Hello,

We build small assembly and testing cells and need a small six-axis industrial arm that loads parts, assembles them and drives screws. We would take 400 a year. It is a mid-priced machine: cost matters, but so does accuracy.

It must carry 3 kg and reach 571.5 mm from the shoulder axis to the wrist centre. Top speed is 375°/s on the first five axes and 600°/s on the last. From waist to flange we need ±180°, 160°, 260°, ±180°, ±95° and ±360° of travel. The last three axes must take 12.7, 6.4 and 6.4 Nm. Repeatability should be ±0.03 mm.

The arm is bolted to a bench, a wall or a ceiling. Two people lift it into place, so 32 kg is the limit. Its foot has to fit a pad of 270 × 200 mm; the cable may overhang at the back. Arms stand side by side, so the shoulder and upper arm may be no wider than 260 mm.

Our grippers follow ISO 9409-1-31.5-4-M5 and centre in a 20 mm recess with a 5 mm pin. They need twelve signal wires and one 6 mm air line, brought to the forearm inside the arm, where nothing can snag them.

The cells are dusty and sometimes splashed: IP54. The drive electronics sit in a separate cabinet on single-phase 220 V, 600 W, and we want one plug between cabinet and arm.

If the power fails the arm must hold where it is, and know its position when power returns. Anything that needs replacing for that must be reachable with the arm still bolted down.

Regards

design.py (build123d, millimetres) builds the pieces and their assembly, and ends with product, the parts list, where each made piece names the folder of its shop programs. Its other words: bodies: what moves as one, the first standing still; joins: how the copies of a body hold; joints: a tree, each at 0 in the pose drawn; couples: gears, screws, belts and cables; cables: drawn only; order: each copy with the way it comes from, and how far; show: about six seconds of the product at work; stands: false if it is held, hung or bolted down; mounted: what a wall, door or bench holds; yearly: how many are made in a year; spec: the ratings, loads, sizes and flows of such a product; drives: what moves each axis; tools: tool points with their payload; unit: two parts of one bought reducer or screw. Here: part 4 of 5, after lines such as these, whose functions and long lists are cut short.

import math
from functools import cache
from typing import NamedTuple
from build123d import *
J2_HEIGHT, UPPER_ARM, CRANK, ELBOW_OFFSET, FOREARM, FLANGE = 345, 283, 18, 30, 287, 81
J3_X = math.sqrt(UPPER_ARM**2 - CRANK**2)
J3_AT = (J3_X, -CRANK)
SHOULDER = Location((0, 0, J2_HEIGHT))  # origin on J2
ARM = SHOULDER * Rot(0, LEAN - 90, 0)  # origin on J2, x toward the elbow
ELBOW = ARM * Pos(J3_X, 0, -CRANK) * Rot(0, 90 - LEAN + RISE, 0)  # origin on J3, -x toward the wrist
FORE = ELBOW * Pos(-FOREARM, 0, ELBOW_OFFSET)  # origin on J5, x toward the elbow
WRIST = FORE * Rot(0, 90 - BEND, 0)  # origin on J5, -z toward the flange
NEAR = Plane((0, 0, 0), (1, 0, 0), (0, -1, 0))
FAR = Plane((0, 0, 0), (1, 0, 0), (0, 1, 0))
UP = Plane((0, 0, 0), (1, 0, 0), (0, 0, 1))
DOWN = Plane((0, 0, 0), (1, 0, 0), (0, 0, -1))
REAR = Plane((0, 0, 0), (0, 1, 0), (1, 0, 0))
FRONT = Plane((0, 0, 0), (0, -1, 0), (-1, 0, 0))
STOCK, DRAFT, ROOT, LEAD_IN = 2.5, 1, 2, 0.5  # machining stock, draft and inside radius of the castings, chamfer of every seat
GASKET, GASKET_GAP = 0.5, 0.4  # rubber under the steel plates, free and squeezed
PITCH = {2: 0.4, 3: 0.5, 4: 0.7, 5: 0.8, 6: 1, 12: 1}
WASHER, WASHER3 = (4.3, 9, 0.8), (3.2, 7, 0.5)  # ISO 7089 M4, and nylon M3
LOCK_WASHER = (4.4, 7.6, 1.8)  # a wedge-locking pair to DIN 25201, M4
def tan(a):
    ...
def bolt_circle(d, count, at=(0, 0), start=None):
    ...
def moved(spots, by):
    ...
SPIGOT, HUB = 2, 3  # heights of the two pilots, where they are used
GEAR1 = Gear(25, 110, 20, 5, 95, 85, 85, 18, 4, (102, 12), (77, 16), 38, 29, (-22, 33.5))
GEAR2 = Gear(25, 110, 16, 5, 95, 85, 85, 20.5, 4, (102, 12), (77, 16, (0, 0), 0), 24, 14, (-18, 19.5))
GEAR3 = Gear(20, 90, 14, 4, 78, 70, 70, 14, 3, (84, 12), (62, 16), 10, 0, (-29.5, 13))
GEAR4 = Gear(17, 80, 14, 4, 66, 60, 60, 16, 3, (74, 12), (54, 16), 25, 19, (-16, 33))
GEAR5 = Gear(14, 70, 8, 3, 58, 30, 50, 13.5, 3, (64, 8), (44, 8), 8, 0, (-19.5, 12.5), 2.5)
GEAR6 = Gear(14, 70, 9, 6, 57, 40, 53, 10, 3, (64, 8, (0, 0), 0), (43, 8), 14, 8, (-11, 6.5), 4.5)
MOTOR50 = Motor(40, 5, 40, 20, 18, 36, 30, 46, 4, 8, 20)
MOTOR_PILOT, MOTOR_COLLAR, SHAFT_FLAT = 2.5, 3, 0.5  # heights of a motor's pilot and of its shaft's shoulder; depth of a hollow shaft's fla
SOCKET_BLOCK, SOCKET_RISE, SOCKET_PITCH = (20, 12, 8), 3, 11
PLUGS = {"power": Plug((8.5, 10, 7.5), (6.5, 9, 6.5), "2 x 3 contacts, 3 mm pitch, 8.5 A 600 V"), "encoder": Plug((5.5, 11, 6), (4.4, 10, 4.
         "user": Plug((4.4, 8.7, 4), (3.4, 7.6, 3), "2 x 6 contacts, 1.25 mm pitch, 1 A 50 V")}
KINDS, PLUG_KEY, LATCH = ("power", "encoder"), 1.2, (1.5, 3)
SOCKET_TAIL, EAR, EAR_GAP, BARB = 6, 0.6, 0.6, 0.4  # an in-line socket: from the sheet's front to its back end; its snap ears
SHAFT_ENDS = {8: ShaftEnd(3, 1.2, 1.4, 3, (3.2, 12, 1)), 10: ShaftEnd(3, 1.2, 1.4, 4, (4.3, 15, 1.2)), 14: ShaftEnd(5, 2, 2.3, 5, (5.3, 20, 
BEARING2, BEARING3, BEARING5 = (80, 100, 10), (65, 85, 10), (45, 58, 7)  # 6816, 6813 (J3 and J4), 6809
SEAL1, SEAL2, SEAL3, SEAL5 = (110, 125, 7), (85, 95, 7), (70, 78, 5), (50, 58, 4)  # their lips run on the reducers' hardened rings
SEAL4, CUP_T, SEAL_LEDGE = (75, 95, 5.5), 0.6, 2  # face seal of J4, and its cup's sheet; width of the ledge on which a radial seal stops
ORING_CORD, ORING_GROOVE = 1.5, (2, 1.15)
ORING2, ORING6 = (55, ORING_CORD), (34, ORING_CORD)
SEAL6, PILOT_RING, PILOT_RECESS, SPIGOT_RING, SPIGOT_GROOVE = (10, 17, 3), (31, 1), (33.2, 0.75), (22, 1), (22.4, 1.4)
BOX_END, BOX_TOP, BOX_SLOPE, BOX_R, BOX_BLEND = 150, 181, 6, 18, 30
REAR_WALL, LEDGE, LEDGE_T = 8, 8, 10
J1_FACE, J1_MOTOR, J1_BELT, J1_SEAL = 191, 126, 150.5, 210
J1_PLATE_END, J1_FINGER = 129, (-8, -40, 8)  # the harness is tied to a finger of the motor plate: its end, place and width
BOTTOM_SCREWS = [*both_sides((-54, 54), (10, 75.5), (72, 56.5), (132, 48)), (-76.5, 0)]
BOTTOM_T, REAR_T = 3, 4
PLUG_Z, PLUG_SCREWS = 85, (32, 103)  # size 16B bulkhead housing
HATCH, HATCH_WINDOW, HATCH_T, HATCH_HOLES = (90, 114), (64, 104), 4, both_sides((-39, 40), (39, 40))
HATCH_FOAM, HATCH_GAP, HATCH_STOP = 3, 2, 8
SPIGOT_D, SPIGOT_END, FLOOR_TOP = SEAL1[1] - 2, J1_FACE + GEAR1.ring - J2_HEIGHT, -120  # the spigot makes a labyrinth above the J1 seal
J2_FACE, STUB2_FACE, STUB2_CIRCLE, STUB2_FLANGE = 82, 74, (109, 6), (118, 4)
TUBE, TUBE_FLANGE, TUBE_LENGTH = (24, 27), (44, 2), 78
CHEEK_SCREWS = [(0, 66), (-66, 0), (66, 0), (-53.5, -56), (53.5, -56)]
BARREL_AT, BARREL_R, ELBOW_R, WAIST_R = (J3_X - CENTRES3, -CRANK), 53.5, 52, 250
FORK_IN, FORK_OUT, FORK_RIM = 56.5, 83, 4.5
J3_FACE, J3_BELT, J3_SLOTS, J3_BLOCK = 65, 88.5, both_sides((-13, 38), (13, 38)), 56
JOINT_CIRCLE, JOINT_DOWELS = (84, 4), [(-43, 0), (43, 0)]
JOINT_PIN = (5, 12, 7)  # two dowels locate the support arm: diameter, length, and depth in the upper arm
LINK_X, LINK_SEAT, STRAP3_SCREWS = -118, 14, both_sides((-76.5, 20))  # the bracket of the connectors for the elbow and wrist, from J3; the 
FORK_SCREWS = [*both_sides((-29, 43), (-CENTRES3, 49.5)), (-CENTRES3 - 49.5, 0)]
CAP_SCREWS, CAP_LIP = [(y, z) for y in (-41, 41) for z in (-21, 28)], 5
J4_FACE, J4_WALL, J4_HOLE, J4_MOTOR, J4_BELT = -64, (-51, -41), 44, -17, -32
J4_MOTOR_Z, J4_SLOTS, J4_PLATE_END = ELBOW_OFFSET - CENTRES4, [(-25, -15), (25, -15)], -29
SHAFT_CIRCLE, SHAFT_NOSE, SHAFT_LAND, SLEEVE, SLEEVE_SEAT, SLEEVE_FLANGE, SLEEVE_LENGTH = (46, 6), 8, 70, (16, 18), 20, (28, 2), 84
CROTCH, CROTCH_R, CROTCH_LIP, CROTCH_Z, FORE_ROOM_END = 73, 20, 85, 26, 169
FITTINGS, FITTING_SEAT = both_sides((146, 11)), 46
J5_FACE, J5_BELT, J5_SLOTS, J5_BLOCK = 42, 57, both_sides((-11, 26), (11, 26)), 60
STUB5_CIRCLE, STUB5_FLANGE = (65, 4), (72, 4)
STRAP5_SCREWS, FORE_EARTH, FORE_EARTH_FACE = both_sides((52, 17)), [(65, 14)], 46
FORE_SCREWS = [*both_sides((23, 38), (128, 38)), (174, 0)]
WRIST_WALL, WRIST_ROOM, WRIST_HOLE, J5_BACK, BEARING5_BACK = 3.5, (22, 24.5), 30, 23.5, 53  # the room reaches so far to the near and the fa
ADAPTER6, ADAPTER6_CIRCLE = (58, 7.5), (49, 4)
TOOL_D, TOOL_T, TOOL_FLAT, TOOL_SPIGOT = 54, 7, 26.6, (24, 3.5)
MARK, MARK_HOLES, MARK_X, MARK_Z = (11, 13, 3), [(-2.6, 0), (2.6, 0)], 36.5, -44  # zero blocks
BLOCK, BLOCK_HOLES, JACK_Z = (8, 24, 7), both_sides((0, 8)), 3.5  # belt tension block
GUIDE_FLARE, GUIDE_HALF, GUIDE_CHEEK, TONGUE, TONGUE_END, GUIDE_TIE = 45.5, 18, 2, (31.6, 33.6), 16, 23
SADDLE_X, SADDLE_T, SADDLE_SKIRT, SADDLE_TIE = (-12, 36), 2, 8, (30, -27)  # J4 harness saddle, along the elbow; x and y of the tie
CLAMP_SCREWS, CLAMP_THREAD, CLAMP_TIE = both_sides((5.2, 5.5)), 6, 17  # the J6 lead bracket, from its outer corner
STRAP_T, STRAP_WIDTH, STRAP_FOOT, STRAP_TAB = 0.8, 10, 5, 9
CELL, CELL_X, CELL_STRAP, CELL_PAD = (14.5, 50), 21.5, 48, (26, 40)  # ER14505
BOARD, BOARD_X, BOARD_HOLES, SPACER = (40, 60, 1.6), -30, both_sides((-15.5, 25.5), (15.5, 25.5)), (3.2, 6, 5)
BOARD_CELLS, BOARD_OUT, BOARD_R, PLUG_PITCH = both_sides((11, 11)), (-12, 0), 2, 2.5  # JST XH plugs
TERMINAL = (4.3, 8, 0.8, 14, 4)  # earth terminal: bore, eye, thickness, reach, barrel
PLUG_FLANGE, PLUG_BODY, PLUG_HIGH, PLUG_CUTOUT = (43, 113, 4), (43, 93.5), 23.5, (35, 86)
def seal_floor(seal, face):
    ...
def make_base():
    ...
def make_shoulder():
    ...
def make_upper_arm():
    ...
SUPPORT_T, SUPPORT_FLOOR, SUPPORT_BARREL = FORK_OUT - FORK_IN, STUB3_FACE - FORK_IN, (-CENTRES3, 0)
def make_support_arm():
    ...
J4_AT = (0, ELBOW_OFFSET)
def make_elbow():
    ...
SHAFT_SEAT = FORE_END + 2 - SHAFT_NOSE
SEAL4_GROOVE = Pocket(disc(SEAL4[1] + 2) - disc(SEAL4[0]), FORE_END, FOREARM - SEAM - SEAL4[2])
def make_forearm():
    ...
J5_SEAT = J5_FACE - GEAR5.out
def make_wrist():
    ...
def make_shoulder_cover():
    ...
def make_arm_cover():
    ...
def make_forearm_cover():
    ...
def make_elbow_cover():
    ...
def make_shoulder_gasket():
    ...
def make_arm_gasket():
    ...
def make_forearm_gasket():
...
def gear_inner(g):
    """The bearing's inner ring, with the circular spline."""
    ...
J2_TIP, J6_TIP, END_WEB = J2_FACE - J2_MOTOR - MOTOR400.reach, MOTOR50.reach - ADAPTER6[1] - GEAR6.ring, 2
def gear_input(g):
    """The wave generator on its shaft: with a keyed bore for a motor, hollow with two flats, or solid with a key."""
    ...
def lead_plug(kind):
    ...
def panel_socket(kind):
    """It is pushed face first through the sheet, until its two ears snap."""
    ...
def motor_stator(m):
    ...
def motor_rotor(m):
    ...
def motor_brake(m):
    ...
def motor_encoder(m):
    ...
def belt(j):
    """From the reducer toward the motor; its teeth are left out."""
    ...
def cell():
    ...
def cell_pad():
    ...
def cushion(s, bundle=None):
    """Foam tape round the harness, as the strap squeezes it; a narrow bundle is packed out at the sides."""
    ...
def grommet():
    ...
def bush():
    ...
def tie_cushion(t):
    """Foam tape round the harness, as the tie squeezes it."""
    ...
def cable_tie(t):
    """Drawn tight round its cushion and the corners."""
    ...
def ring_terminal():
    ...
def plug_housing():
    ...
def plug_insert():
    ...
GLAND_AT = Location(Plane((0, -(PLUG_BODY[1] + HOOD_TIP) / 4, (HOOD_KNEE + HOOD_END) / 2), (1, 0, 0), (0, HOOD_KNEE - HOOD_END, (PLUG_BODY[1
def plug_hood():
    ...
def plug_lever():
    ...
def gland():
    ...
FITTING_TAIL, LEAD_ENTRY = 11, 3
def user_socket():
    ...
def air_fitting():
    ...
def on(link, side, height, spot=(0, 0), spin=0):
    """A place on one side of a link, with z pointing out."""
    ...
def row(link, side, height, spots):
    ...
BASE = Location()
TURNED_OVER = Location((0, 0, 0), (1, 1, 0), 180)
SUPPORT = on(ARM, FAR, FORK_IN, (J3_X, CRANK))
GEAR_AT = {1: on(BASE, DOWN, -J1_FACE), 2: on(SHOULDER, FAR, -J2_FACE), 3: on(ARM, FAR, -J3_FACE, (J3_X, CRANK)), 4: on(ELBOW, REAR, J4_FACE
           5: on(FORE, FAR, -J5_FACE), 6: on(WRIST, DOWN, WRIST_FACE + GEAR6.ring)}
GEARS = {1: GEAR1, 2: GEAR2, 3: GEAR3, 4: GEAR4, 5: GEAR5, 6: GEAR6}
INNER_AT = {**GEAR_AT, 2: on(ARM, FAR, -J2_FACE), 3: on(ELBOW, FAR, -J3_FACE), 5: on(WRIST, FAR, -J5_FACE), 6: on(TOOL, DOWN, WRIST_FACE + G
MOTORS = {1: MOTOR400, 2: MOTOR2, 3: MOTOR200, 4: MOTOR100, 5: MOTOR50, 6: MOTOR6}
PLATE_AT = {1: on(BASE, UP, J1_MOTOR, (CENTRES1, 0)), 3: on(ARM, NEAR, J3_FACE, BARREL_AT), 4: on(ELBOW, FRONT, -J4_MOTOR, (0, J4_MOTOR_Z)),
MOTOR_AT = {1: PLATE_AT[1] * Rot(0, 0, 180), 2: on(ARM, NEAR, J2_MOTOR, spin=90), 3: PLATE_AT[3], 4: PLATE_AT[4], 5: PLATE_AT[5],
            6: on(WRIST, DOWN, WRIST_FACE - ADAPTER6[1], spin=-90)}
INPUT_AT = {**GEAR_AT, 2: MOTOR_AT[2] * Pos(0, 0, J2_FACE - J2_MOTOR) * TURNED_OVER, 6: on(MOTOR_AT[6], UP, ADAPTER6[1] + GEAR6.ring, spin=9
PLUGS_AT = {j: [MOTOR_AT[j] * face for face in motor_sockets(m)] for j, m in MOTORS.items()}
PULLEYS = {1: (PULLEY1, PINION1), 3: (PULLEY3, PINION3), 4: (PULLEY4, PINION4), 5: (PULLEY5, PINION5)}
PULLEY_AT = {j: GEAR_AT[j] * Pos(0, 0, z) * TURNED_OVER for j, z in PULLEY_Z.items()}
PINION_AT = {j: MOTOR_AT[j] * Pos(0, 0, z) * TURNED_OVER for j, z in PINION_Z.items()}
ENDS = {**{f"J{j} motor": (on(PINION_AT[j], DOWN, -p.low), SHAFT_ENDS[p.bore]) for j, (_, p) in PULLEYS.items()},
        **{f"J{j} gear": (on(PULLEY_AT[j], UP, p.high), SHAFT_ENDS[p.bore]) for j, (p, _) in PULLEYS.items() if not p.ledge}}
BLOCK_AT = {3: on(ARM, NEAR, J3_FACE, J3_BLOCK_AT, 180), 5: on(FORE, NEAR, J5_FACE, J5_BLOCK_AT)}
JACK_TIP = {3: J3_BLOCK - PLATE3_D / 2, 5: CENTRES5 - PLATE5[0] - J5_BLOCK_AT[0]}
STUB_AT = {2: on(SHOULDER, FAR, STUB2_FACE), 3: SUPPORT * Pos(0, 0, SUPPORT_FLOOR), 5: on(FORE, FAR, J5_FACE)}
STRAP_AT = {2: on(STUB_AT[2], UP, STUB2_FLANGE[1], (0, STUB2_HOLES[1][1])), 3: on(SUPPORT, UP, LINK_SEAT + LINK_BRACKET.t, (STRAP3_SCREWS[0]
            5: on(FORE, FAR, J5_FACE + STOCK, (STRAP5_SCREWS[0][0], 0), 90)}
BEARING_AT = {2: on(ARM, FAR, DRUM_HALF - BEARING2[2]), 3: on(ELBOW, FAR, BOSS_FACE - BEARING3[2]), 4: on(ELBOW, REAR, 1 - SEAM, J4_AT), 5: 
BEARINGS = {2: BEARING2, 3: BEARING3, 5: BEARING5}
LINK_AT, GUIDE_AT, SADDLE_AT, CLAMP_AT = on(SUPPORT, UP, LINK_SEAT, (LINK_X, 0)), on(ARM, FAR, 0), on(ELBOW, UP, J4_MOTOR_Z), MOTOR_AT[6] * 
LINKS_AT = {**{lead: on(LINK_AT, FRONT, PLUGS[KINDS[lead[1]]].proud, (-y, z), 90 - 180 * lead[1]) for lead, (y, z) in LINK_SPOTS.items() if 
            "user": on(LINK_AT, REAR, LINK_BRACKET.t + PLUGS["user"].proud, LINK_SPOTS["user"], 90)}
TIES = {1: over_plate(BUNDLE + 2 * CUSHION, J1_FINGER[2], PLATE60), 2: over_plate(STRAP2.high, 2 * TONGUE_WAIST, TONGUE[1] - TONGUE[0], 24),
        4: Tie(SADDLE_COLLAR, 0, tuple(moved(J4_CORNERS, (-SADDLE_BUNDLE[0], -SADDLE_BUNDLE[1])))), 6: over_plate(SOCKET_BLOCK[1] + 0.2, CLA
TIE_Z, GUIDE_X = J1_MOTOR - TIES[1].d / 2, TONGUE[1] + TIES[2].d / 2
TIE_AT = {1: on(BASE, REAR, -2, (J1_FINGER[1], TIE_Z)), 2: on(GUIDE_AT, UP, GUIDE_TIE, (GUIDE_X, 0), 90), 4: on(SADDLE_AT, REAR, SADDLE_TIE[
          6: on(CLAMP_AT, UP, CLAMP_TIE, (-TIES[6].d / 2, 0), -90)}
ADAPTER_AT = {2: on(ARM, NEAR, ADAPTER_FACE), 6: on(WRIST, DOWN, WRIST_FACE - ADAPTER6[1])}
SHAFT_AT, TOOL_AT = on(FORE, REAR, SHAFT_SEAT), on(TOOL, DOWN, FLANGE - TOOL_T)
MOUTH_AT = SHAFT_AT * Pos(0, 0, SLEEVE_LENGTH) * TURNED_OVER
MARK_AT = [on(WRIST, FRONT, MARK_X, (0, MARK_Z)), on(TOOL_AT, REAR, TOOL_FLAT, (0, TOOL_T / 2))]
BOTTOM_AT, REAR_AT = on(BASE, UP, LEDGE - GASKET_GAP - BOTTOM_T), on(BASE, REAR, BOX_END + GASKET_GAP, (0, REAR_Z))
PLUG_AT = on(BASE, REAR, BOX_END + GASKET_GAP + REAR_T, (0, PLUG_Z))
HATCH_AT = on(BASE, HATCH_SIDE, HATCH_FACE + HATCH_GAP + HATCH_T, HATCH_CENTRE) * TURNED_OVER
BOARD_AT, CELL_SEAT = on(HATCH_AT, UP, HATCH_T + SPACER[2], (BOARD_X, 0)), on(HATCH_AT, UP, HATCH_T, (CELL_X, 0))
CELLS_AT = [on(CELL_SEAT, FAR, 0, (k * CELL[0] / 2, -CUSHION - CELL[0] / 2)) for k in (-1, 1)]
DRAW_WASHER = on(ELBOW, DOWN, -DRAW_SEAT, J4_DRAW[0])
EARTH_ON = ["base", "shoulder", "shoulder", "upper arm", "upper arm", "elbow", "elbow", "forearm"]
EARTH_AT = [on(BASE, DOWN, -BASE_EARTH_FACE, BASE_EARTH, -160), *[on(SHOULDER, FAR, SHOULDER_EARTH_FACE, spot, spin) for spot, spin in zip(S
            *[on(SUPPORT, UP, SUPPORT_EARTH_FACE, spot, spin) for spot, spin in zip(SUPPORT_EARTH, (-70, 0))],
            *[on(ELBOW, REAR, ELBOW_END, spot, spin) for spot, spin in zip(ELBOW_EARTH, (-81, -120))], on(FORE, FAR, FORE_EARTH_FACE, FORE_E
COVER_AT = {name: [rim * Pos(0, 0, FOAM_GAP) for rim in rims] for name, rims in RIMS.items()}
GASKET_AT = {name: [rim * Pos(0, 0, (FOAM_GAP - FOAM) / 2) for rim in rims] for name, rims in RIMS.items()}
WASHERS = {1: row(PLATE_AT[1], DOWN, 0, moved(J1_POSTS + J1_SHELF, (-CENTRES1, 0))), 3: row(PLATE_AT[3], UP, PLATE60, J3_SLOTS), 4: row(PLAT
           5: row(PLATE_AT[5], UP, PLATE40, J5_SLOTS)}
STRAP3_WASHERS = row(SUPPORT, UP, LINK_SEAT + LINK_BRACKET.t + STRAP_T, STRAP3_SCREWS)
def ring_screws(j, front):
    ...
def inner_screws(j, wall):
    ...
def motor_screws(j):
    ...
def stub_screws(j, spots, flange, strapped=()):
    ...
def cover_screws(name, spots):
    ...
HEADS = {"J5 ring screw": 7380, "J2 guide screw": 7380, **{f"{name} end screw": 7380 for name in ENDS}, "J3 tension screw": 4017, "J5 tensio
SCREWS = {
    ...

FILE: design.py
    "J4 shaft screw": (5, 20, row(SHAFT_AT, UP, SHAFT_WEB, bolt_circle(*SHAFT_CIRCLE))),
    "J4 motor screw": (4, 10, motor_screws(4)),
    "J4 plate screw": (4, 14, [w * Pos(0, 0, WASHER[2]) for w in WASHERS[4]]),
    "J4 tension screw": (3, 16, [DRAW_WASHER * Pos(0, 0, WASHER3[2])]),
    "J5 ring screw": (3, 14, ring_screws(5, False)),
    "J5 output screw": (3, 10, inner_screws(5, J5_SEAT - J5_BACK)),
    "J5 motor screw": (4, 10, motor_screws(5)),
    "J5 plate screw": (4, 12, [w * Pos(0, 0, WASHER[2]) for w in WASHERS[5]]),
    "J5 block screw": (3, 12, row(BLOCK_AT[5], UP, BLOCK[2], BLOCK_HOLES)),
    "J5 tension screw": (3, 20, [on(BLOCK_AT[5], FRONT, 20 - JACK_TIP[5], (0, JACK_Z))]),
    "J5 stub screw": (3, 10, stub_screws(5, STUB5_HOLES, STUB5_FLANGE)),
    "J5 strap screw": (3, 6, row(FORE, FAR, J5_FACE + STOCK + STRAP_T, STRAP5_SCREWS)),
    "J6 ring screw": (3, 14, ring_screws(6, True)),
    "J6 adapter screw": (3, 12, row(ADAPTER_AT[6], DOWN, 0, bolt_circle(*ADAPTER6_CIRCLE, start=0))),
    "J6 motor screw": (4, 10, motor_screws(6)),
    "J6 shaft screw": (3, 8, [MOTOR_AT[6] * Pos(0, 0, MOTOR50.reach + END_WEB)]),
    "J6 bracket screw": (3, 6, row(CLAMP_AT, UP, CLAMP.t, CLAMP_SCREWS)),
    "Flange screw": (3, 8, inner_screws(6, TOOL_T - TOOL_SINK)),
    "Zero block screw": (2, 6, [place for mark in MARK_AT for place in row(mark, UP, MARK[2], MARK_HOLES)]),
    "Shoulder cover screw": (4, 12, cover_screws("shoulder", CHEEK_SCREWS)),
    "Arm cover screw": (3, 10, cover_screws("arm", FORK_SCREWS)),
    "Forearm cover screw": (3, 10, cover_screws("forearm", FORE_SCREWS)),
    "Elbow cover screw": (3, 10, cover_screws("elbow", CAP_SCREWS)),
    "Rear plate screw": (4, 12, row(REAR_AT, UP, REAR_T, REAR_HOLES)),
    "Connector screw": (4, 8, row(PLUG_AT, UP, PLUG_FLANGE[2], PLUG_HOLES)),
    "Bottom plate screw": (4, 12, row(BOTTOM_AT, DOWN, 0, BOTTOM_SCREWS)),
    "Board screw": (3, 10, row(BOARD_AT, UP, BOARD[2], BOARD_HOLES)),
    "Cell strap screw": (3, 4, row(HATCH_AT, UP, HATCH_T + STRAP_T, CELL_SCREWS)),
    "Hatch screw": (4, 12, row(HATCH_AT, DOWN, 0, HATCH_SCREWS)),
    "Earth screw": (4, 10, [place * Pos(0, 0, TERMINAL[2]) for place in EARTH_AT]),
    **{f"{name} end screw": (end.screw, 2 * end.screw + 2, [place * Pos(0, 0, end.washer[2])]) for name, (place, end) in ENDS.items()},
}


def screws(name):
    d, length, places = SCREWS[name]
    return [place * {7380: button_screw, 4017: hex_screw}.get(HEADS.get(name), cap_screw)(d, length) for place in places]


def grub_places(place, p):
    return [on(place, side, p.bore / 2 - SHAFT_FLAT + GRUB, (0, p.grub_z)) for side in GRUB_SIDES]


def grubs(place, p):
    return [spot * set_screw(GRUB) for spot in grub_places(place, p)]


def end_washer(name):
    place, end = ENDS[name]
    return place * ring(*end.washer)


def bearing_oring(j):
    return BEARING_AT[j] * Pos(0, 0, BEARINGS[j][2] / 2) * oring((BEARINGS[j][1], ORING_CORD))


def link_places(kind):
    return [place for lead, place in LINKS_AT.items() if LINK_KINDS[lead] == kind]


def lock_nut(j):
    return on(BLOCK_AT[j], FRONT, BLOCK[0] / 2, (0, JACK_Z)) * thin_nut()


# ---------------------------------------------------------------- harness
def point(place, x=0, y=0, z=0):
    return (place * Pos(x, y, z)).position


def way(place, x=0, y=0, z=0):
    return point(place, x, y, z) - point(place)


def rounded(v, digits=2):
    return [round(c, digits) for c in v]


class Corner(NamedTuple):
    """A corner of the harness: its bend's radius, how the leads lie in it, the direction of its width as it leaves, where it has twisted, and how they lie after the bend where that differs."""
    body: str
    at: tuple
    r: float
    lie: dict
    across: tuple = ()
    then: dict = {}


LINKS = {"base": BASE, "shoulder": SHOULDER, "upper arm": ARM, "elbow": ELBOW, "forearm": FORE, "wrist": WRIST}
# Diameters. A motor's lead 0 is power and brake, its lead 1 the encoder's; an earth lead has the number of the joint that it crosses.
LEADS = {"air": 6, "user": 5, **{(j, kind): 4 for j in range(1, 7) for kind in (0, 1)}}
EARTH_D, LEAST_BEND = 3, 3.3  # a single lead's radius, in diameters
# How the leads lie side by side: flat, in the J1 tube, in the J3 strap, in the J4 tie and in the J4 sleeve.
RIBBON = {"user": (-13.3, 1.5), "earth 2": (-13.3, -2.6), "air": (-7.7, 0), "earth 1": (16.7, 0), **{(j, kind): (-2.6 + 4.1 * (6 - j), 4.1 * kind - 2.05) for j in range(2, 7) for kind in (0, 1)}}
IN_TUBE = {"user": (-6.2, 5), "earth 1": (9.2, 0), "air": (-7, -0.9), **{(j, kind): (u, v * (2 * kind - 1)) for j, u, v in ((6, -1.9, 2.1), (5, -1.6, 6.3), (4, 2.3, 2.1), (3, 2.6, 6.3), (2, 6.5, 2.1)) for kind in (0, 1)}}
AT_J3 = {lead: (u + 4.1, v) for lead, (u, v) in {**RIBBON, "earth 3": RIBBON["earth 2"]}.items()}
AT_J4 = {"air": (0.3, 4.7), "user": (-4.7, 2.3), "earth 3": (-0.7, -6.2), "earth 4": (-3.5, -5.1), (6, 0): (-5.3, -2.1), (6, 1): (-1.3, -2.4), (5, 0): (2.6, -5.1), (5, 1): (1.9, 0), (4, 0): (5.3, -2.1), (4, 1): (5.4, 2)}
IN_SLEEVE = {"air": (1.9, 3.3), "user": (-3.6, 2.4), "earth 4": (-1.4, -4.9), (6, 0): (-4.3, -2.1), (6, 1): (-0.4, -1.2), (5, 0): (2.3, -4.2), (5, 1): (4.7, -0.9)}
INSERT_X, LOOP_X, LOOP_Z = BOX_END + GASKET_GAP - 2, -42, 30
STRAP2_X, STRAP2_Y = 1.2, STUB2_FACE + STUB2_FLANGE[1] + STRAP2.high / 2
STRAP3_X, STRAP3_Y, ARM_Z = J3_X + STRAP3_SCREWS[0][0], FORK_IN + LINK_SEAT + LINK_BRACKET.t + STRAP3.high / 2, 4.1 - CRANK
AT_TIE4, ELBOW_LOOP, LOOP_END, BUSH_MOUTH = (SADDLE_BUNDLE[0], J4_MOTOR_Z + SADDLE_BUNDLE[1]), 63, (4, 38), FORE_ROOM_END - 2
# Tied to the J1 motor plate, the harness hangs in a loop in the front of the base; from there to the J2 strap, 470 long, it is free to twist.
TO_SHOULDER = [
    Corner("base", (INSERT_X, 0, PLUG_Z), 0, RIBBON, (0, 0, 1)),
    Corner("base", (126, J1_FINGER[1], 95), 22, RIBBON),
    Corner("base", (62, J1_FINGER[1], 98), 30, RIBBON, (0, 0, 1)),
    Corner("base", (12, J1_FINGER[1], TIE_Z), 30, IN_TUBE),
    Corner("base", (LOOP_X, J1_FINGER[1], TIE_Z), 27, IN_TUBE),
    Corner("base", (LOOP_X, J1_FINGER[1], LOOP_Z), 27, IN_TUBE),
    Corner("base", (0, 0, LOOP_Z), 27, IN_TUBE),
    Corner("base", (0, 0, J1_MOTOR), 0, IN_TUBE, (-1, 1.7, 0)),
    Corner("shoulder", (0, 0, J1_FACE - J2_HEIGHT - 15), 0, IN_TUBE, (-1.7, 1, 0)),
    Corner("shoulder", (0, 0, -98), 25, IN_TUBE, (-1, 0, 0)),
    Corner("shoulder", (STRAP2_X, 63, -98), 20, RIBBON)]
# From the J2 strap it arches over the motor and down the guide to the J2 tie, 130 long.
TO_STRAP2 = [Corner("shoulder", (STRAP2_X, STRAP2_Y, -64), 20, RIBBON), Corner("shoulder", (STRAP2_X, STRAP2_Y, -36), 22, RIBBON)]
TO_GUIDE = [Corner("upper arm", (15.5, 112, 0), 23, RIBBON, (0, 0, 1)), Corner("upper arm", (28.5, 50.5, 0), 20, RIBBON), Corner("upper arm", (GUIDE_X, 35, 0), 20, RIBBON),
            Corner("upper arm", (GUIDE_X, GUIDE_TIE - STRAP_WIDTH / 2, 0), 0, RIBBON)]
TO_BARREL = [Corner("upper arm", (GUIDE_X, -6, 0), 21, RIBBON), Corner("upper arm", (80, -2, 0), 25, RIBBON), Corner("upper arm", (109, 36, ARM_Z), 0, RIBBON)]
# From the J3 strap it bows up under the cover, and runs along J3 and across the J4 motor to the J4 tie, 200 long.
TO_ELBOW = [Corner("upper arm", (STRAP3_X - STRAP_WIDTH / 2, STRAP3_Y, -CRANK), 0, AT_J3, (0, 0, 1)), Corner("upper arm", (STRAP3_X + 11, STRAP3_Y, -CRANK), 30, AT_J3),
            Corner("upper arm", (J3_X - 2, 101, -CRANK), 25, AT_J3, then=AT_J4), Corner("elbow", (0, 26, AT_TIE4[1]), 40, AT_J4)]
TO_TIE = [Corner("elbow", (0, *AT_TIE4), 24, AT_J4, (0, -1, 0)), Corner("elbow", (SADDLE_X[1], *AT_TIE4), 0, AT_J4)]
# It turns in a loop under the elbow's cover and runs through the sleeve to the forearm's bush, 220 long.
TO_FOREARM = [Corner("elbow", (ELBOW_LOOP, *AT_TIE4), 20.7, AT_J4, then=IN_SLEEVE), Corner("elbow", (ELBOW_LOOP, *LOOP_END), 20.7, IN_SLEEVE), Corner("elbow", (35, *LOOP_END), 40, IN_SLEEVE),
              Corner("elbow", (0, *J4_AT), 40, IN_SLEEVE), Corner("elbow", (-40, *J4_AT), 0, IN_SLEEVE, (0, -0.6, 1)), Corner("forearm", (FOREARM - 70, 0, 0), 0, IN_SLEEVE, (0, -1, 0.6)),
              Corner("forearm", (SHAFT_SEAT, 0, 0), 0, IN_SLEEVE, (0, -1, 0)), Corner("forearm", (BUSH_MOUTH, 0, 0), 0, IN_SLEEVE)]
# From the J5 strap to the J6 tie the J6 leads wind up like a clock spring as the wrist turns.
PAIR = {(6, kind): (4.1 * kind - 2.05, 0) for kind in (0, 1)}
STRAP5_Y, COIL_Y, COIL_R = J5_FACE + STOCK + STRAP5.high / 2, 53.5, 14.5
TO_WRIST = [Corner("forearm", (120, STRAP5_Y, 0), 0, PAIR, (0, 0, 1)), Corner("forearm", (38, STRAP5_Y, 0), COIL_R, PAIR), Corner("forearm", (20, COIL_Y, -27), COIL_R, PAIR),
            Corner("forearm", (-2 * COIL_R, COIL_Y, -27), 27, PAIR), Corner("forearm", (-2 * COIL_R, COIL_Y, 26), COIL_R, PAIR), Corner("wrist", (0, COIL_Y + 2, 26), COIL_R, PAIR),
            Corner("wrist", (0, COIL_Y + 2, 11.5), 0, PAIR)]


def within(body, *places):
    return [(body, point(LINKS[body], *place)) for place in places]


def bend(a, b, c, r):
    """The places and directions at which the arc round corner b begins and ends."""
    come, go = (b - a).normalized(), (c - b).normalized()
    cut = r * tan(come.get_angle(go) / 2)
    return [(b - come * cut, come), (b + go * cut, go)] if cut > 1 else [(b, (come + go).normalized())]


def carried(u, before, after):
    """A direction across a bundle, taken round a bend."""
    return u - (before + after) * (u.dot(after) / (1 + before.dot(after)))


def bundled(lead, run, start=0, stop=None):
    """A lead's way through some corners of a run, as (body, place, direction)."""
    places = [point(LINKS[corner.body], *corner.at) for corner in run]
    places = [places[0] * 2 - places[1], *places, places[-1] * 2 - places[-2]]
    route = []
    for k, corner in enumerate(run[:stop]):
        ends = bend(*places[k:k + 3], corner.r)
        if corner.across:
            u, before = way(LINKS[corner.body], *corner.across), ends[-1][1]
            u = (u - before * u.dot(before)).normalized()
        for (p, t), lie in zip(ends, (corner.lie, corner.then or corner.lie)):
            u, before = carried(u, before, t), t
            if k >= start:
                route.append((corner.body, p + u * lie[lead][0] + t.cross(u) * lie[lead][1], t))
    return route


def from_insert(lead, stop=None):
    (body, p, t), *rest = bundled(lead, LOWER, stop=stop)
    return [(body, p + t * ((INSERT_X - p.X) / t.X), t), *rest]


def single(d, corners):
    """A lead on its own runs straight from corner to corner."""
    bends = [(body, p, t) for (_, a), (body, b), (_, c) in zip(corners, corners[1:], corners[2:]) for p, t in bend(a, b, c, LEAST_BEND * d)]
    return [(*corners[0], (corners[1][1] - corners[0][1]).normalized()), *bends, (*corners[-1], (corners[-1][1] - corners[-2][1]).normalized())]


def branch(lead, route, run_on, corners):
    """It leaves its bundle, goes straight on for a while, and then round corners of its own."""
    body, p, t = route[-1]
    return route + single(LEADS.get(lead, EARTH_D), [(body, p), (body, p + t * run_on), *corners])[1:]


def backward(route):
    return [(body, p, -t) for body, p, t in route[::-1]]


def to_plug(lead, out):
    """The last corner of a motor's lead, and its plug."""
    j, kind = lead
    return [(MOTOR_ON[j], point(PLUGS_AT[j][kind], z=PLUGS[KINDS[kind]].body[2] + s)) for s in (out, 0)]


def at_link(lead):
    """Where a lead ends in its in-line connector, and where it goes on."""
    plug = PLUGS[LINK_KINDS[lead]]
    ends = [("upper arm", point(LINKS_AT[lead], z=z), way(ARM, x=1)) for z in (plug.body[2], -plug.proud - SOCKET_TAIL)]
    return ends[::-1] if lead == "user" else ends


def to_terminal(k, out):
    return [(EARTH_ON[k], point(EARTH_AT[k], TERMINAL[3] + x, 0, TERMINAL[4] / 2)) for x in (out, -1)]


def in_support(*places):
    return [("upper arm", point(SUPPORT, *place)) for place in places]


def swerve(a, b):
    """Where a lead shifts sideways between two places it does so in two arcs; this is the place between them."""
    (body, p, s), (_, q, t) = a, b
    v, both = q - p, s + t
    arm = v.dot(v) / (v.dot(both) + math.sqrt(v.dot(both) ** 2 + 2 * (1 - s.dot(t)) * v.dot(v)))
    middle = (v - both * arm).normalized()
    return [(body, (p + q + (s - t) * arm) / 2, middle)] if middle.get_angle(v) > 6 else []


def cable(route, d, finish):
    apart = [route[0], *[b for a, b in zip(route, route[1:]) if (b[1] - a[1]).length > 1]]
    through = [apart[0], *[place for a, b in zip(apart, apart[1:]) for place in (*swerve(a, b), b)]]
    return {"d": d, "finish": finish, "through": [[body, rounded(p), rounded(t, 3)] for body, p, t in through]}


MOTOR_ON = {1: "base", 2: "upper arm", 3: "upper arm", 4: "elbow", 5: "forearm", 6: "wrist"}
LOWER, UPPER = TO_SHOULDER + TO_STRAP2 + TO_GUIDE + TO_BARREL, TO_ELBOW + TO_TIE + TO_FOREARM


def to_fitting(lead):
    x, y = FITTINGS[lead == "air"]
    end = FITTING_SEAT - (1 if lead == "air" else FITTING_TAIL - LEAD_ENTRY)
    return branch(lead, bundled(lead, UPPER), BUSH_MOUTH - x, within("forearm", (x, y, FITTING_SEAT - FITTING_TAIL - 3), (x, y, end)))

def routes(lead):
    """The ways of a lead: from the base's connector, and on from the connector bracket if it parts there."""
    if lead == "air":
        return [branch(lead, from_insert(lead), 8, in_support((-150, 21, 34), (-119, 20.5, 33.5))) + to_fitting(lead)]
    j, kind = (0, 0) if lead == "user" else lead
    k = 2 * kind - 1
    if j == 1:
        z = 60 - 2.1 * k
        return [single(LEADS[lead], [*within("base", (INSERT_X, -6, z), (124, -38, z), (22 - 2 * k, -38, z)), *to_plug(lead, 22.3 + 2.8 * k)])]
    if j == 2:
        plug = to_plug(lead, 17)
        return [branch(lead, from_insert(lead, -len(TO_BARREL)), 15, [*within("upper arm", (GUIDE_X - 2 * k, 3, 42 - 2 * k), (k * SOCKET_PITCH / 2, 3, 50 - 2 * k)), *plug])]
    if j == 3:
        return [branch(lead, from_insert(lead, -1), 8, [*within("upper arm", (118 + k, 40 - 3 * k, 2), (136, 55 - 2 * k, -9)), *to_plug(lead, 16)])]
    (body, end, along), onward = at_link(lead)
    lower = branch(lead, from_insert(lead), 6, [(body, end - along * 14), (body, end)])
    if lead == "user":
        return [lower, [onward, *to_fitting(lead)]]
    if j == 4:
        plug = to_plug(lead, 15 - 2 * k)
        tied = bundled(lead, UPPER, stop=len(TO_ELBOW + TO_TIE))
        return [lower, [onward, *branch(lead, tied, (plug[0][1] - tied[-1][1]).dot(tied[-1][2]), plug)]]
    if j == 5:
        return [lower, [onward, *branch(lead, bundled(lead, UPPER), 10 + 4 * k, to_plug(lead, 13))]]
    coil = bundled(lead, TO_WRIST)
    rise = branch(lead, bundled(lead, UPPER), 9 + 2 * k, [("forearm", coil[0][1] - coil[0][2] * s) for s in (12, 0)])
    return [lower, [onward, *rise, *coil[1:], *single(LEADS[lead], to_plug(lead, CLAMP.high - SOCKET_RISE - PLUGS[KINDS[kind]].body[2]))]]


def harness():
    colour = lambda lead: {"air": "blue plastic", "user": "grey rubber"}.get(lead) or ("orange rubber", "green rubber")[lead[1]]
    return [cable(route, LEADS[lead], colour(lead)) for lead in LEADS for route in routes(lead)]


def earth_leads():
    """Each passes the clamps on both sides of its joint before it turns to its terminals."""
    base, strapped = to_terminal(0, 12), len(TO_SHOULDER + TO_STRAP2)
    from_terminal = lambda lead, route, run_on, corners: backward(branch(lead, backward(route), run_on, corners))
    ways = [single(EARTH_D, [*within("base", (INSERT_X, 10, 110), (126, 34, 104), (base[0][1].X, 34, 99)), *base]),
            branch("earth 1", from_insert("earth 1", strapped)[:-1], 14, to_terminal(1, 13)),
            branch("earth 2", from_terminal("earth 2", bundled("earth 2", LOWER, strapped - 1), 19, to_terminal(2, 0)[1:]), 21, to_terminal(3, 10)),
            branch("earth 3", from_terminal("earth 3", bundled("earth 3", UPPER, stop=len(TO_ELBOW + TO_TIE)), 6, [*in_support((-106, 37, 31)), *to_terminal(4, 5)]), 14, to_terminal(5, 0)[1:]),
            branch("earth 4", from_terminal("earth 4", bundled("earth 4", UPPER, len(TO_ELBOW)), 8, [*within("elbow", (6, 13, 19)), *to_terminal(6, 11)]), 8, to_terminal(7, 52))]
    return [cable(route, EARTH_D, "yellow rubber") for route in ways]


def battery_leads():
    plug = lambda spot, rise, y=0: [("base", point(BOARD_AT, spot[0], spot[1] + y, BOARD[2] + z)) for z in (rise, 0)]
    leads = []
    for place, spot in zip(CELLS_AT, BOARD_CELLS):
        for k, finish in ((1, "red rubber"), (-1, "black rubber")):
            corners = [("base", point(place, 0, -up, k * (CELL[1] / 2 + out))) for up, out in ((0, 0), (0, 5), (9, 5))]
            leads.append(cable(single(1.2, corners + plug(spot, 14, k * PLUG_PITCH / 2)), 1.2, finish))
    loop = within("base", (INSERT_X, 10, 58), (128, 10, 58), (128, -10, 11), (44, -10, 11), (44, 26, 24))  # slack, to lay the hatch aside
    return leads + [cable(single(3, loop + plug(BOARD_OUT, 20)), 3, "grey rubber")]


if __name__ == "__main__":
    assembly = Compound(children=[
        BASE * make_base(),  # Base-1
        SHOULDER * make_shoulder(),  # Shoulder-1
        ARM * make_upper_arm(),  # Upper arm-1
        SUPPORT * make_support_arm(),  # Support arm-1
        ELBOW * make_elbow(),  # Elbow housing-1
        FORE * make_forearm(),  # Forearm-1
        WRIST * make_wrist(),  # Wrist-1
        TOOL_AT * make_tool_flange(),  # Tool flange-1
        *[place * make_shoulder_cover() for place in COVER_AT["shoulder"]],  # Shoulder cover
        *[place * make_shoulder_gasket() for place in GASKET_AT["shoulder"]],  # Shoulder gasket
        *screws("Shoulder cover screw"),  # Shoulder cover screw
        *[place * make_arm_cover() for place in COVER_AT["arm"]],  # Arm cover
        *[place * make_arm_gasket() for place in GASKET_AT["arm"]],  # Arm gasket
        *screws("Arm cover screw"),  # Arm cover screw
        *[place * make_elbow_cover() for place in COVER_AT["elbow"]],  # Elbow cover
        *[place * make_elbow_gasket() for place in GASKET_AT["elbow"]],  # Elbow gasket
        *screws("Elbow cover screw"),  # Elbow cover screw
        *[place * make_forearm_cover() for place in COVER_AT["forearm"]],  # Forearm cover
        *[place * make_forearm_gasket() for place in GASKET_AT["forearm"]],  # Forearm gasket
        *screws("Forearm cover screw"),  # Forearm cover screw
        GEAR_AT[1] * gear_outer(GEAR1),  # J1 flexspline-1
        INNER_AT[1] * gear_inner(GEAR1),  # J1 circular spline-1
        INPUT_AT[1] * gear_input(GEAR1),  # J1 wave generator-1
        MOTOR_AT[1] * motor_stator(MOTORS[1]),  # J1 stator-1
        MOTOR_AT[1] * motor_rotor(MOTORS[1]),  # J1 rotor-1
        MOTOR_AT[1] * motor_brake(MOTORS[1]),  # J1 brake-1
        MOTOR_AT[1] * motor_encoder(MOTORS[1]),  # J1 encoder-1
        PLUGS_AT[1][0] * lead_plug("power"),  # J1 motor plug-1
        PLUGS_AT[1][1] * lead_plug("encoder"),  # J1 encoder plug-1
        PLATE_AT[1] * make_j1_motor_plate(),  # J1 motor plate-1
        PULLEY_AT[1] * make_j1_gear_pulley(),  # J1 gear pulley-1
        PINION_AT[1] * make_j1_motor_pulley(),  # J1 motor pulley-1
        *grubs(PULLEY_AT[1], PULLEY1),  # J1 gear set screw
        end_washer("J1 motor"),  # J1 motor end washer-1
        *screws("J1 motor end screw"),  # J1 motor end screw
        on(BASE, UP, J1_BELT) * belt(1),  # J1 belt-1
        *[place * ring(*WASHER) for place in WASHERS[1]],  # J1 washer
        on(BASE, UP, J1_MOTOR) * grommet(),  # Harness grommet-1
        TIE_AT[1] * tie_cushion(TIES[1]),  # J1 tie cushion-1
        TIE_AT[1] * cable_tie(TIES[1]),  # J1 cable tie-1
        *screws("J1 motor screw"),  # J1 motor screw
        *screws("J1 plate screw"),  # J1 plate screw
        *screws("J1 tension screw"),  # J1 tension screw
        *screws("J1 ring screw"),  # J1 ring screw
        *screws("J1 output screw"),  # J1 output screw
        on(BASE, DOWN, -J1_SEAL) * lip_seal(SEAL1),  # J1 seal-1
        on(SHOULDER, UP, SPIGOT_END + HUB + TUBE_FLANGE[1]) * make_cable_tube(),  # Cable tube-1
        GEAR_AT[2] * gear_outer(GEAR2),  # J2 flexspline-1
        INNER_AT[2] * gear_inner(GEAR2),  # J2 circular spline-1
        INPUT_AT[2] * gear_input(GEAR2),  # J2 wave generator-1
        MOTOR_AT[2] * motor_stator(MOTORS[2]),  # J2 stator-1
        MOTOR_AT[2] * motor_rotor(MOTORS[2]),  # J2 rotor-1
        MOTOR_AT[2] * motor_brake(MOTORS[2]),  # J2 brake-1
        MOTOR_AT[2] * motor_encoder(MOTORS[2]),  # J2 encoder-1
        PLUGS_AT[2][0] * lead_plug("power"),  # J2 motor plug-1
        PLUGS_AT[2][1] * lead_plug("encoder"),  # J2 encoder plug-1
        BEARING_AT[2] * bearing_inner(BEARING2),  # J2 bearing inner ring-1
        BEARING_AT[2] * bearing_outer(BEARING2),  # J2 bearing outer ring-1
        bearing_oring(2),  # J2 bearing O-ring-1
        STUB_AT[2] * make_j2_stub(),  # J2 stub-1
        STRAP_AT[2] * make_j2_harness_strap(),  # J2 harness strap-1
        STRAP_AT[2] * cushion(STRAP2),  # J2 harness cushion-1
        *screws("J2 stub screw"),  # J2 stub screw
        *[place * standoff() for place in motor_screws(2)[:2]],  # J2 standoff
        GUIDE_AT * make_j2_harness_guide(),  # J2 harness guide-1
        *screws("J2 guide screw"),  # J2 guide screw
        TIE_AT[2] * tie_cushion(TIES[2]),  # J2 tie cushion-1
        TIE_AT[2] * cable_tie(TIES[2]),  # J2 cable tie-1
        ADAPTER_AT[2] * make_j2_adapter(),  # J2 adapter-1
        ADAPTER_AT[2] * Pos(0, 0, ADAPTER_SEAT - ORING_GROOVE[1] / 2) * oring(ORING2),  # J2 O-ring-1
        on(SHOULDER, NEAR, seal_floor(SEAL2, J2_FACE)) * lip_seal(SEAL2),  # J2 seal-1
        *screws("J2 ring screw"),  # J2 ring screw
        *screws("J2 output screw"),  # J2 output screw
        *screws("J2 adapter screw"),  # J2 adapter screw
        *screws("J2 motor screw"),  # J2 motor screw
        *screws("J2 shaft screw"),  # J2 shaft screw
        GEAR_AT[3] * gear_outer(GEAR3),  # J3 flexspline-1
        INNER_AT[3] * gear_inner(GEAR3),  # J3 circular spline-1
        INPUT_AT[3] * gear_input(GEAR3),  # J3 wave generator-1
        MOTOR_AT[3] * motor_stator(MOTORS[3]),  # J3 stator-1
        MOTOR_AT[3] * motor_rotor(MOTORS[3]),  # J3 rotor-1
        MOTOR_AT[3] * motor_brake(MOTORS[3]),  # J3 brake-1
        MOTOR_AT[3] * motor_encoder(MOTORS[3]),  # J3 encoder-1
        PLUGS_AT[3][0] * lead_plug("power"),  # J3 motor plug-1
        PLUGS_AT[3][1] * lead_plug("encoder"),  # J3 encoder plug-1
        PLATE_AT[3] * make_j3_motor_plate(),  # J3 motor plate-1
        PULLEY_AT[3] * make_j3_gear_pulley(),  # J3 gear pulley-1
        PINION_AT[3] * make_j3_motor_pulley(),  # J3 motor pulley-1
        end_washer("J3 gear"),  # J3 gear end washer-1
        *screws("J3 gear end screw"),  # J3 gear end screw
        end_washer("J3 motor"),  # J3 motor end washer-1
        *screws("J3 motor end screw"),  # J3 motor end screw
        on(ARM, NEAR, J3_BELT, BARREL_AT) * belt(3),  # J3 belt-1
        *[place * ring(*WASHER) for place in WASHERS[3]],  # J3 washer
        *screws("J3 motor screw"),  # J3 motor screw
        *screws("J3 plate screw"),  # J3 plate screw
        *screws("J3 tension screw"),  # J3 tension screw
        BEARING_AT[3] * bearing_inner(BEARING3),  # J3 bearing inner ring-1
        BEARING_AT[3] * bearing_outer(BEARING3),  # J3 bearing outer ring-1
        bearing_oring(3),  # J3 bearing O-ring-1
        STUB_AT[3] * make_j3_stub(),  # J3 stub-1
        STRAP_AT[3] * make_j3_harness_strap(),  # J3 harness strap-1
        STRAP_AT[3] * cushion(STRAP3),  # J3 harness cushion-1
        *screws("J3 stub screw"),  # J3 stub screw
        on(ARM, NEAR, seal_floor(SEAL3, J3_FACE), J3_AT) * lip_seal(SEAL3),  # J3 seal-1
        *[place * dowel(*JOINT_PIN[:2]) for place in row(SUPPORT, UP, -JOINT_PIN[2], moved(JOINT_DOWELS, SUPPORT_BARREL))],  # Support arm dowel
        *screws("J3 ring screw"),  # J3 ring screw
        *screws("J3 output screw"),  # J3 output screw
        *screws("J3 block screw"),  # J3 block screw
        *screws("Support arm screw"),  # Support arm screw
        LINK_AT * make_connector_bracket(),  # Connector bracket-1
        *[place * panel_socket("power") for place in link_places("power")],  # Arm power socket
        *[place * lead_plug("power") for place in link_places("power")],  # Arm power plug
        *[place * panel_socket("encoder") for place in link_places("encoder")],  # Arm encoder socket
        *[place * lead_plug("encoder") for place in link_places("encoder")],  # Arm encoder plug
        *[place * panel_socket("user") for place in link_places("user")],  # Arm user socket
        *[place * lead_plug("user") for place in link_places("user")],  # Arm user plug
        *[place * ring(*LOCK_WASHER) for place in STRAP3_WASHERS],  # J3 strap lock washer
        *screws("J3 strap screw"),  # J3 strap screw
        *[place * make_tension_block() for place in BLOCK_AT.values()],  # Tension block
        *[lock_nut(j) for j in BLOCK_AT],  # Lock nut
        GEAR_AT[4] * gear_outer(GEAR4),  # J4 flexspline-1
        INNER_AT[4] * gear_inner(GEAR4),  # J4 circular spline-1
        INPUT_AT[4] * gear_input(GEAR4),  # J4 wave generator-1
        MOTOR_AT[4] * motor_stator(MOTORS[4]),  # J4 stator-1
        MOTOR_AT[4] * motor_rotor(MOTORS[4]),  # J4 rotor-1
        MOTOR_AT[4] * motor_brake(MOTORS[4]),  # J4 brake-1
        MOTOR_AT[4] * motor_encoder(MOTORS[4]),  # J4 encoder-1
        PLUGS_AT[4][0] * lead_plug("power"),  # J4 motor plug-1
        PLUGS_AT[4][1] * lead_plug("encoder"),  # J4 encoder plug-1
        PLATE_AT[4] * make_j4_motor_plate(),  # J4 motor plate-1
        PULLEY_AT[4] * make_j4_gear_pulley(),  # J4 gear pulley-1
        PINION_AT[4] * make_j4_motor_pulley(),  # J4 motor pulley-1
        *grubs(PULLEY_AT[4], PULLEY4),  # J4 gear set screw
        end_washer("J4 motor"),  # J4 motor end washer-1
        *screws("J4 motor end screw"),  # J4 motor end screw
        on(ELBOW, REAR, J4_BELT, J4_AT, -90) * belt(4),  # J4 belt-1
        *[place * ring(*WASHER) for place in WASHERS[4]],  # J4 washer
        *screws("J4 motor screw"),  # J4 motor screw
        *screws("J4 plate screw"),  # J4 plate screw
        DRAW_WASHER * ring(*WASHER3),  # Sealing washer-1
        *screws("J4 tension screw"),  # J4 tension screw
        BEARING_AT[4] * bearing_inner(BEARING3),  # J4 bearing inner ring-1
        BEARING_AT[4] * bearing_outer(BEARING3),  # J4 bearing outer ring-1
        SHAFT_AT * make_j4_shaft(),  # J4 shaft-1
        SHAFT_AT * TURNED_OVER * make_cable_sleeve(),  # Cable sleeve-1
        on(FORE, REAR, FORE_ROOM_END) * bush(),  # Harness bush-1
        on(FORE, REAR, SEAL4_GROOVE.floor) * face_seal(SEAL4),  # J4 seal-1
        on(FORE, REAR, SEAL4_GROOVE.floor) * face_seal_cup(SEAL4),  # J4 seal cup-1
        MOUTH_AT * make_sleeve_mouth(),  # Sleeve mouth-1
        SADDLE_AT * make_j4_harness_saddle(),  # J4 harness saddle-1
        TIE_AT[4] * tie_cushion(TIES[4]),  # J4 tie cushion-1
        TIE_AT[4] * cable_tie(TIES[4]),  # J4 cable tie-1
        *screws("J4 ring screw"),  # J4 ring screw
        *screws("J4 output screw"),  # J4 output screw
        *screws("J4 shaft screw"),  # J4 shaft screw
        GEAR_AT[5] * gear_outer(GEAR5),  # J5 flexspline-1
        INNER_AT[5] * gear_inner(GEAR5),  # J5 circular spline-1
        INPUT_AT[5] * gear_input(GEAR5),  # J5 wave generator-1
        MOTOR_AT[5] * motor_stator(MOTORS[5]),  # J5 stator-1
        MOTOR_AT[5] * motor_rotor(MOTORS[5]),  # J5 rotor-1
        MOTOR_AT[5] * motor_brake(MOTORS[5]),  # J5 brake-1
        MOTOR_AT[5] * motor_encoder(MOTORS[5]),  # J5 encoder-1
        PLUGS_AT[5][0] * lead_plug("power"),  # J5 motor plug-1
        PLUGS_AT[5][1] * lead_plug("encoder"),  # J5 encoder plug-1
        PLATE_AT[5] * make_j5_motor_plate(),  # J5 motor plate-1
        PULLEY_AT[5] * make_j5_pulley(),  # J5 pulley-1
        PINION_AT[5] * make_j5_motor_pulley(),  # J5 motor pulley-1
        end_washer("J5 gear"),  # J5 gear end washer-1
        *screws("J5 gear end screw"),  # J5 gear end screw
        end_washer("J5 motor"),  # J5 motor end washer-1
        *screws("J5 motor end screw"),  # J5 motor end screw
        on(FORE, NEAR, J5_BELT) * belt(5),  # J5 belt-1
        *[place * ring(*WASHER) for place in WASHERS[5]],  # J5 washer
        *screws("J5 motor screw"),  # J5 motor screw
        *screws("J5 plate screw"),  # J5 plate screw
        *screws("J5 tension screw"),  # J5 tension screw
        BEARING_AT[5] * bearing_inner(BEARING5),  # J5 bearing inner ring-1
        BEARING_AT[5] * bearing_outer(BEARING5),  # J5 bearing outer ring-1
        bearing_oring(5),  # J5 bearing O-ring-1
        STUB_AT[5] * make_j5_stub(),  # J5 stub-1
        STRAP_AT[5] * make_j5_harness_strap(),  # J5 harness strap-1
        STRAP_AT[5] * cushion(STRAP5, 2 * LEADS[6, 0] + 0.2),  # J5 harness cushion-1
        *screws("J5 stub screw"),  # J5 stub screw
        *screws("J5 strap screw"),  # J5 strap screw
        on(FORE, NEAR, seal_floor(SEAL5, J5_FACE)) * lip_seal(SEAL5),  # J5 seal-1
        *screws("J5 ring screw"),  # J5 ring screw
        *screws("J5 output screw"),  # J5 output screw
        *screws("J5 block screw"),  # J5 block screw
        GEAR_AT[6] * gear_outer(GEAR6),  # J6 flexspline-1
        INNER_AT[6] * gear_inner(GEAR6),  # J6 circular spline-1
        INPUT_AT[6] * gear_input(GEAR6),  # J6 wave generator-1
        MOTOR_AT[6] * motor_stator(MOTORS[6]),  # J6 stator-1
        MOTOR_AT[6] * motor_rotor(MOTORS[6]),  # J6 rotor-1
        MOTOR_AT[6] * motor_brake(MOTORS[6]),  # J6 brake-1
        MOTOR_AT[6] * motor_encoder(MOTORS[6]),  # J6 encoder-1
        PLUGS_AT[6][0] * lead_plug("power"),  # J6 motor plug-1
        PLUGS_AT[6][1] * lead_plug("encoder"),  # J6 encoder plug-1
        ADAPTER_AT[6] * make_j6_adapter(),  # J6 adapter-1
        ADAPTER_AT[6] * Pos(0, 0, ADAPTER6_SEAT - ORING_GROOVE[1] / 2) * oring(ORING6),  # J6 O-ring-1
        ADAPTER_AT[6] * Pos(0, 0, PILOT_RECESS[1] / 2) * oring(PILOT_RING),  # J6 pilot O-ring-1
        MOTOR_AT[6] * Pos(0, 0, MOTOR_PILOT - SEAL6[2]) * lip_seal(SEAL6),  # J6 motor seal-1
        TOOL_AT * Pos(0, 0, -SPIGOT_GROOVE[1] / 2) * oring(SPIGOT_RING),  # Flange O-ring-1
        CLAMP_AT * make_j6_lead_bracket(),  # J6 lead bracket-1
        *screws("J6 bracket screw"),  # J6 bracket screw
        TIE_AT[6] * tie_cushion(TIES[6]),  # J6 tie cushion-1
        TIE_AT[6] * cable_tie(TIES[6]),  # J6 cable tie-1
        *screws("J6 ring screw"),  # J6 ring screw
        *screws("J6 adapter screw"),  # J6 adapter screw
        *screws("J6 motor screw"),  # J6 motor screw
        *screws("J6 shaft screw"),  # J6 shaft screw
        *screws("Flange screw"),  # Flange screw
        *[place * make_zero_block() for place in MARK_AT],  # Zero block
        *screws("Zero block screw"),  # Zero block screw
        on(FORE, UP, FITTING_SEAT, FITTINGS[0]) * user_socket(),  # User socket-1
        on(FORE, UP, FITTING_SEAT, FITTINGS[1]) * air_fitting(),  # Air fitting-1
        REAR_AT * make_rear_plate(),  # Rear plate-1
        REAR_AT * Pos(0, 0, -(GASKET + GASKET_GAP) / 2) * make_rear_gasket(),  # Rear gasket-1
        *screws("Rear plate screw"),  # Rear plate screw
        PLUG_AT * plug_housing(),  # Connector housing-1
        PLUG_AT * plug_insert(),  # Connector insert-1
        PLUG_AT * plug_hood(),  # Connector hood-1
        *[PLUG_AT * Rot(0, 0, spin) * plug_lever() for spin in (0, 180)],  # Connector lever
        PLUG_AT * GLAND_AT * gland(),  # Cable gland-1
        *screws("Connector screw"),  # Connector screw
        BOTTOM_AT * make_bottom_plate(),  # Bottom plate-1
        on(BASE, UP, LEDGE - (GASKET + GASKET_GAP) / 2) * make_bottom_gasket(),  # Bottom gasket-1
        *screws("Bottom plate screw"),  # Bottom plate screw
        *[place * ring_terminal() for place in EARTH_AT],  # Earth terminal
        *screws("Earth screw"),  # Earth screw
        HATCH_AT * make_battery_hatch(),  # Battery hatch-1
        on(HATCH_AT, UP, HATCH_T - (HATCH_FOAM - HATCH_GAP) / 2) * make_hatch_gasket(),  # Hatch gasket-1
        *screws("Hatch screw"),  # Hatch screw
        BOARD_AT * make_battery_board(),  # Battery board-1
        *[place * ring(*SPACER) for place in row(HATCH_AT, UP, HATCH_T, BOARD_SCREWS)],  # Board spacer
        *screws("Board screw"),  # Board screw
        *[place * cell() for place in CELLS_AT],  # Backup cell
        CELL_SEAT * cell_pad(),  # Cell pad-1
        CELL_SEAT * make_cell_strap(),  # Cell strap-1
        *screws("Cell strap screw"),  # Cell strap screw
    ])


# ---------------------------------------------------------------- the product
COUNTS = {**{name: len(places) for name, (_, _, places) in SCREWS.items()}, **{f"J{j} washer": len(places) for j, places in WASHERS.items()},
          **{f"Arm {kind} {half}": len(link_places(kind)) for kind in PLUGS for half in ("socket", "plug")}, "J2 standoff": 2,
          "J1 gear set screw": 2, "J4 gear set screw": 2, "Support arm dowel": 2, "J3 strap lock washer": len(STRAP3_WASHERS), "Connector lever": 2, "Board spacer": 4, "Backup cell": 2}


def each(*names):
    """All copies of these pieces; a name that has its number stands for itself."""
    return [copy for name in names for copy in ([name] if name[-2:-1] == "-" else [f"{name}-{k + 1}" for k in range(COUNTS.get(name, 1))])]

def with_cover(name, k, count):
    return [f"{name} cover-{k}", f"{name} gasket-{k}", *[f"{name} cover screw-{count * (k - 1) + n + 1}" for n in range(count)]]


def gear(j):
    return each(f"J{j} flexspline", f"J{j} circular spline", f"J{j} wave generator")


def motor(j):
    return each(f"J{j} stator", f"J{j} rotor", f"J{j} brake", f"J{j} encoder")


def motor_case(j):
    return each(f"J{j} stator", f"J{j} brake", f"J{j} encoder", f"J{j} motor plug", f"J{j} encoder plug", f"J{j} motor screw")


def belt_drive(j):
    return motor_case(j) + each(f"J{j} motor plate", f"J{j} washer", f"J{j} plate screw", f"J{j} tension screw")


def stub_parts(j):
    return each(f"J{j} stub", f"J{j} stub screw", f"J{j} harness strap", f"J{j} harness cushion", f"J{j} bearing inner ring")


def pulley_copies(j):
    return "J5 pulley-1" if j == 5 else f"J{j} gear pulley-1", f"J{j} motor pulley-1"


def pulley_parts(j, k):
    name = f"J{j} {('gear', 'motor')[k]}"
    return each(pulley_copies(j)[k], *([f"{name} end washer", f"{name} end screw"] if name in ENDS else [f"{name} set screw"]))


def earthed(link):
    return [f"Earth {part}-{k + 1}" for k, body in enumerate(EARTH_ON) if body == link for part in ("terminal", "screw")]


def tied(j):
    return each(f"J{j} tie cushion", f"J{j} cable tie")


def link_halves(half):
    return each(*[f"Arm {kind} {half}" for kind in PLUGS])


def put(names, place, *direction, travel=60):
    return {"put": each(*([names] if isinstance(names, str) else names)), "from": rounded(way(place, *(direction or (0, 0, 1))), 5), "travel": travel}


def lay(name, place, *direction, travel=60):
    return {"put": [f"@{name}"], "from": rounded(way(place, *(direction or (0, 0, 1))), 5), "travel": travel}


def drive_in(name, travel=40, only=slice(None)):
    return {"put": each(name)[only], "from": rounded(way(SCREWS[name][2][only][0], z=1), 5), "travel": travel}


def pulley_steps(j, k):
    """Slides a pulley onto its shaft as far as the shoulder, and screws it fast."""
    place, name = (PULLEY_AT[j], PINION_AT[j])[k], f"J{j} {('gear', 'motor')[k]}"
    if name in ENDS:
        return [put(copy, ENDS[name][0], travel=40) for copy in pulley_parts(j, k)]
    return [put(pulley_copies(j)[k], place, 0, 0, -1, travel=40), *[put(f"{name} set screw-{n + 1}", spot, travel=30) for n, spot in enumerate(grub_places(place, PULLEYS[j][k]))]]


def gear_group(j):
    return {"group": f"J{j} gear", "steps": [{"put": gear(j)}, *pulley_steps(j, 0)]}


def motor_group(j, *more):
    return {"group": f"J{j} motor", "steps": [{"put": motor(j)}, put(f"J{j} motor plate", MOTOR_AT[j]), drive_in(f"J{j} motor screw", 120), *pulley_steps(j, 1), *more]}


def plate_steps(j, travel):
    return [put(f"J{j} washer", WASHERS[j][0], travel=travel), drive_in(f"J{j} plate screw", travel)]


def plug_steps(j):
    return [put(f"J{j} {name} plug", place, travel=10) for name, place in zip(("motor", "encoder"), PLUGS_AT[j])]


def wound(name, how="wound"):
    return {"put": each(name), "in_place": how}


def link_steps(half, side, travel):
    """The lower row first."""
    return [{"put": each(f"Arm {kind} {half}"), "path": [rounded(way(link_places(kind)[0], z=side * travel)), rounded(way(LINK_AT, z=50))]} for kind in reversed(PLUGS)]


def tie_steps(j):
    return [wound(f"J{j} tie cushion"), wound(f"J{j} cable tie", "tied")]


def block_steps(j, k):
    jack = SCREWS[f"J{j} tension screw"][2][0]
    aside = [{"put": [f"J{j} tension screw-1"]}, put(f"Lock nut-{k}", jack, 0, 0, -1, travel=25), put(f"Tension block-{k}", jack, 0, 0, -1, travel=25)]
    return [{"group": f"J{j} tensioner", "steps": aside}, lay(f"J{j} tensioner", BLOCK_AT[j]), drive_in(f"J{j} block screw")]


def strap_steps(j, screw, *washers):
    return [wound(f"J{j} harness cushion"), *[put(name, STUB_AT[j]) for name in (f"J{j} harness strap", *washers)], drive_in(f"J{j} {screw} screw")]


def earth_steps(link, travel=40):
    return [put(copy, EARTH_AT[EARTH_ON.index(link)], travel=travel) for copy in earthed(link)]


def bearing_step(j):
    return put([f"J{j} bearing inner ring", f"J{j} bearing outer ring"], BEARING_AT[j], 0, 0, -1)


def stub_steps(j):
    return [{"group": f"J{j} stub", "steps": [{"put": [f"J{j} stub-1"]}, bearing_step(j)]}, lay(f"J{j} stub", STUB_AT[j])]


def cover_steps(name, count):
    return [step for k, place in enumerate(COVER_AT[name.lower()]) for step in (
        put(f"{name} gasket-{k + 1}", place), put(f"{name} cover-{k + 1}", place), drive_in(f"{name} cover screw", only=slice(k * count, (k + 1) * count)))]


def made(folder, material, finish):
    return {"folder": folder, "material": material, "finish": finish}


def taps(spots, d, top, end):
    return [{"male": False, "d": d, "pitch": PITCH[d], "from": [*rounded(spot, 3), top], "to": [*rounded(spot, 3), end]} for spot in spots]


def end_thread(shaft, tip, inward):
    screw = SHAFT_ENDS[shaft].screw
    return taps([(0, 0)], screw, tip, tip + inward * 2.5 * screw)


def gear_pieces(j, kind, grams):
    g, holes = GEARS[j], gear_taps(GEARS[j])[0]
    unit = {"bought": f"J{j} strain wave reducer, size {g.size}, {RATIO[j]}:1, {kind}, sealed, with crossed roller bearing", "material": "alloy steel", "finish": "steel"}
    back = {"threads": taps(bolt_circle(*ADAPTER6_CIRCLE, start=0), 3, -g.ring, g.deck - g.ring), "finish": "#d0d0d0 paint"} if j == 6 else {}
    end = {} if g.bore else {"threads": end_thread(g.shaft, g.ends[0], 1)}
    return {f"J{j} flexspline": {**unit, "grams": round(0.53 * grams), **back},
            f"J{j} circular spline": {**unit, "grams": round(0.36 * grams), "finish": "blackened steel", "threads": taps(holes.spots, g.screw, g.out, g.out - holes.depth)},
            f"J{j} wave generator": {**unit, "grams": round(0.11 * grams), **end}}
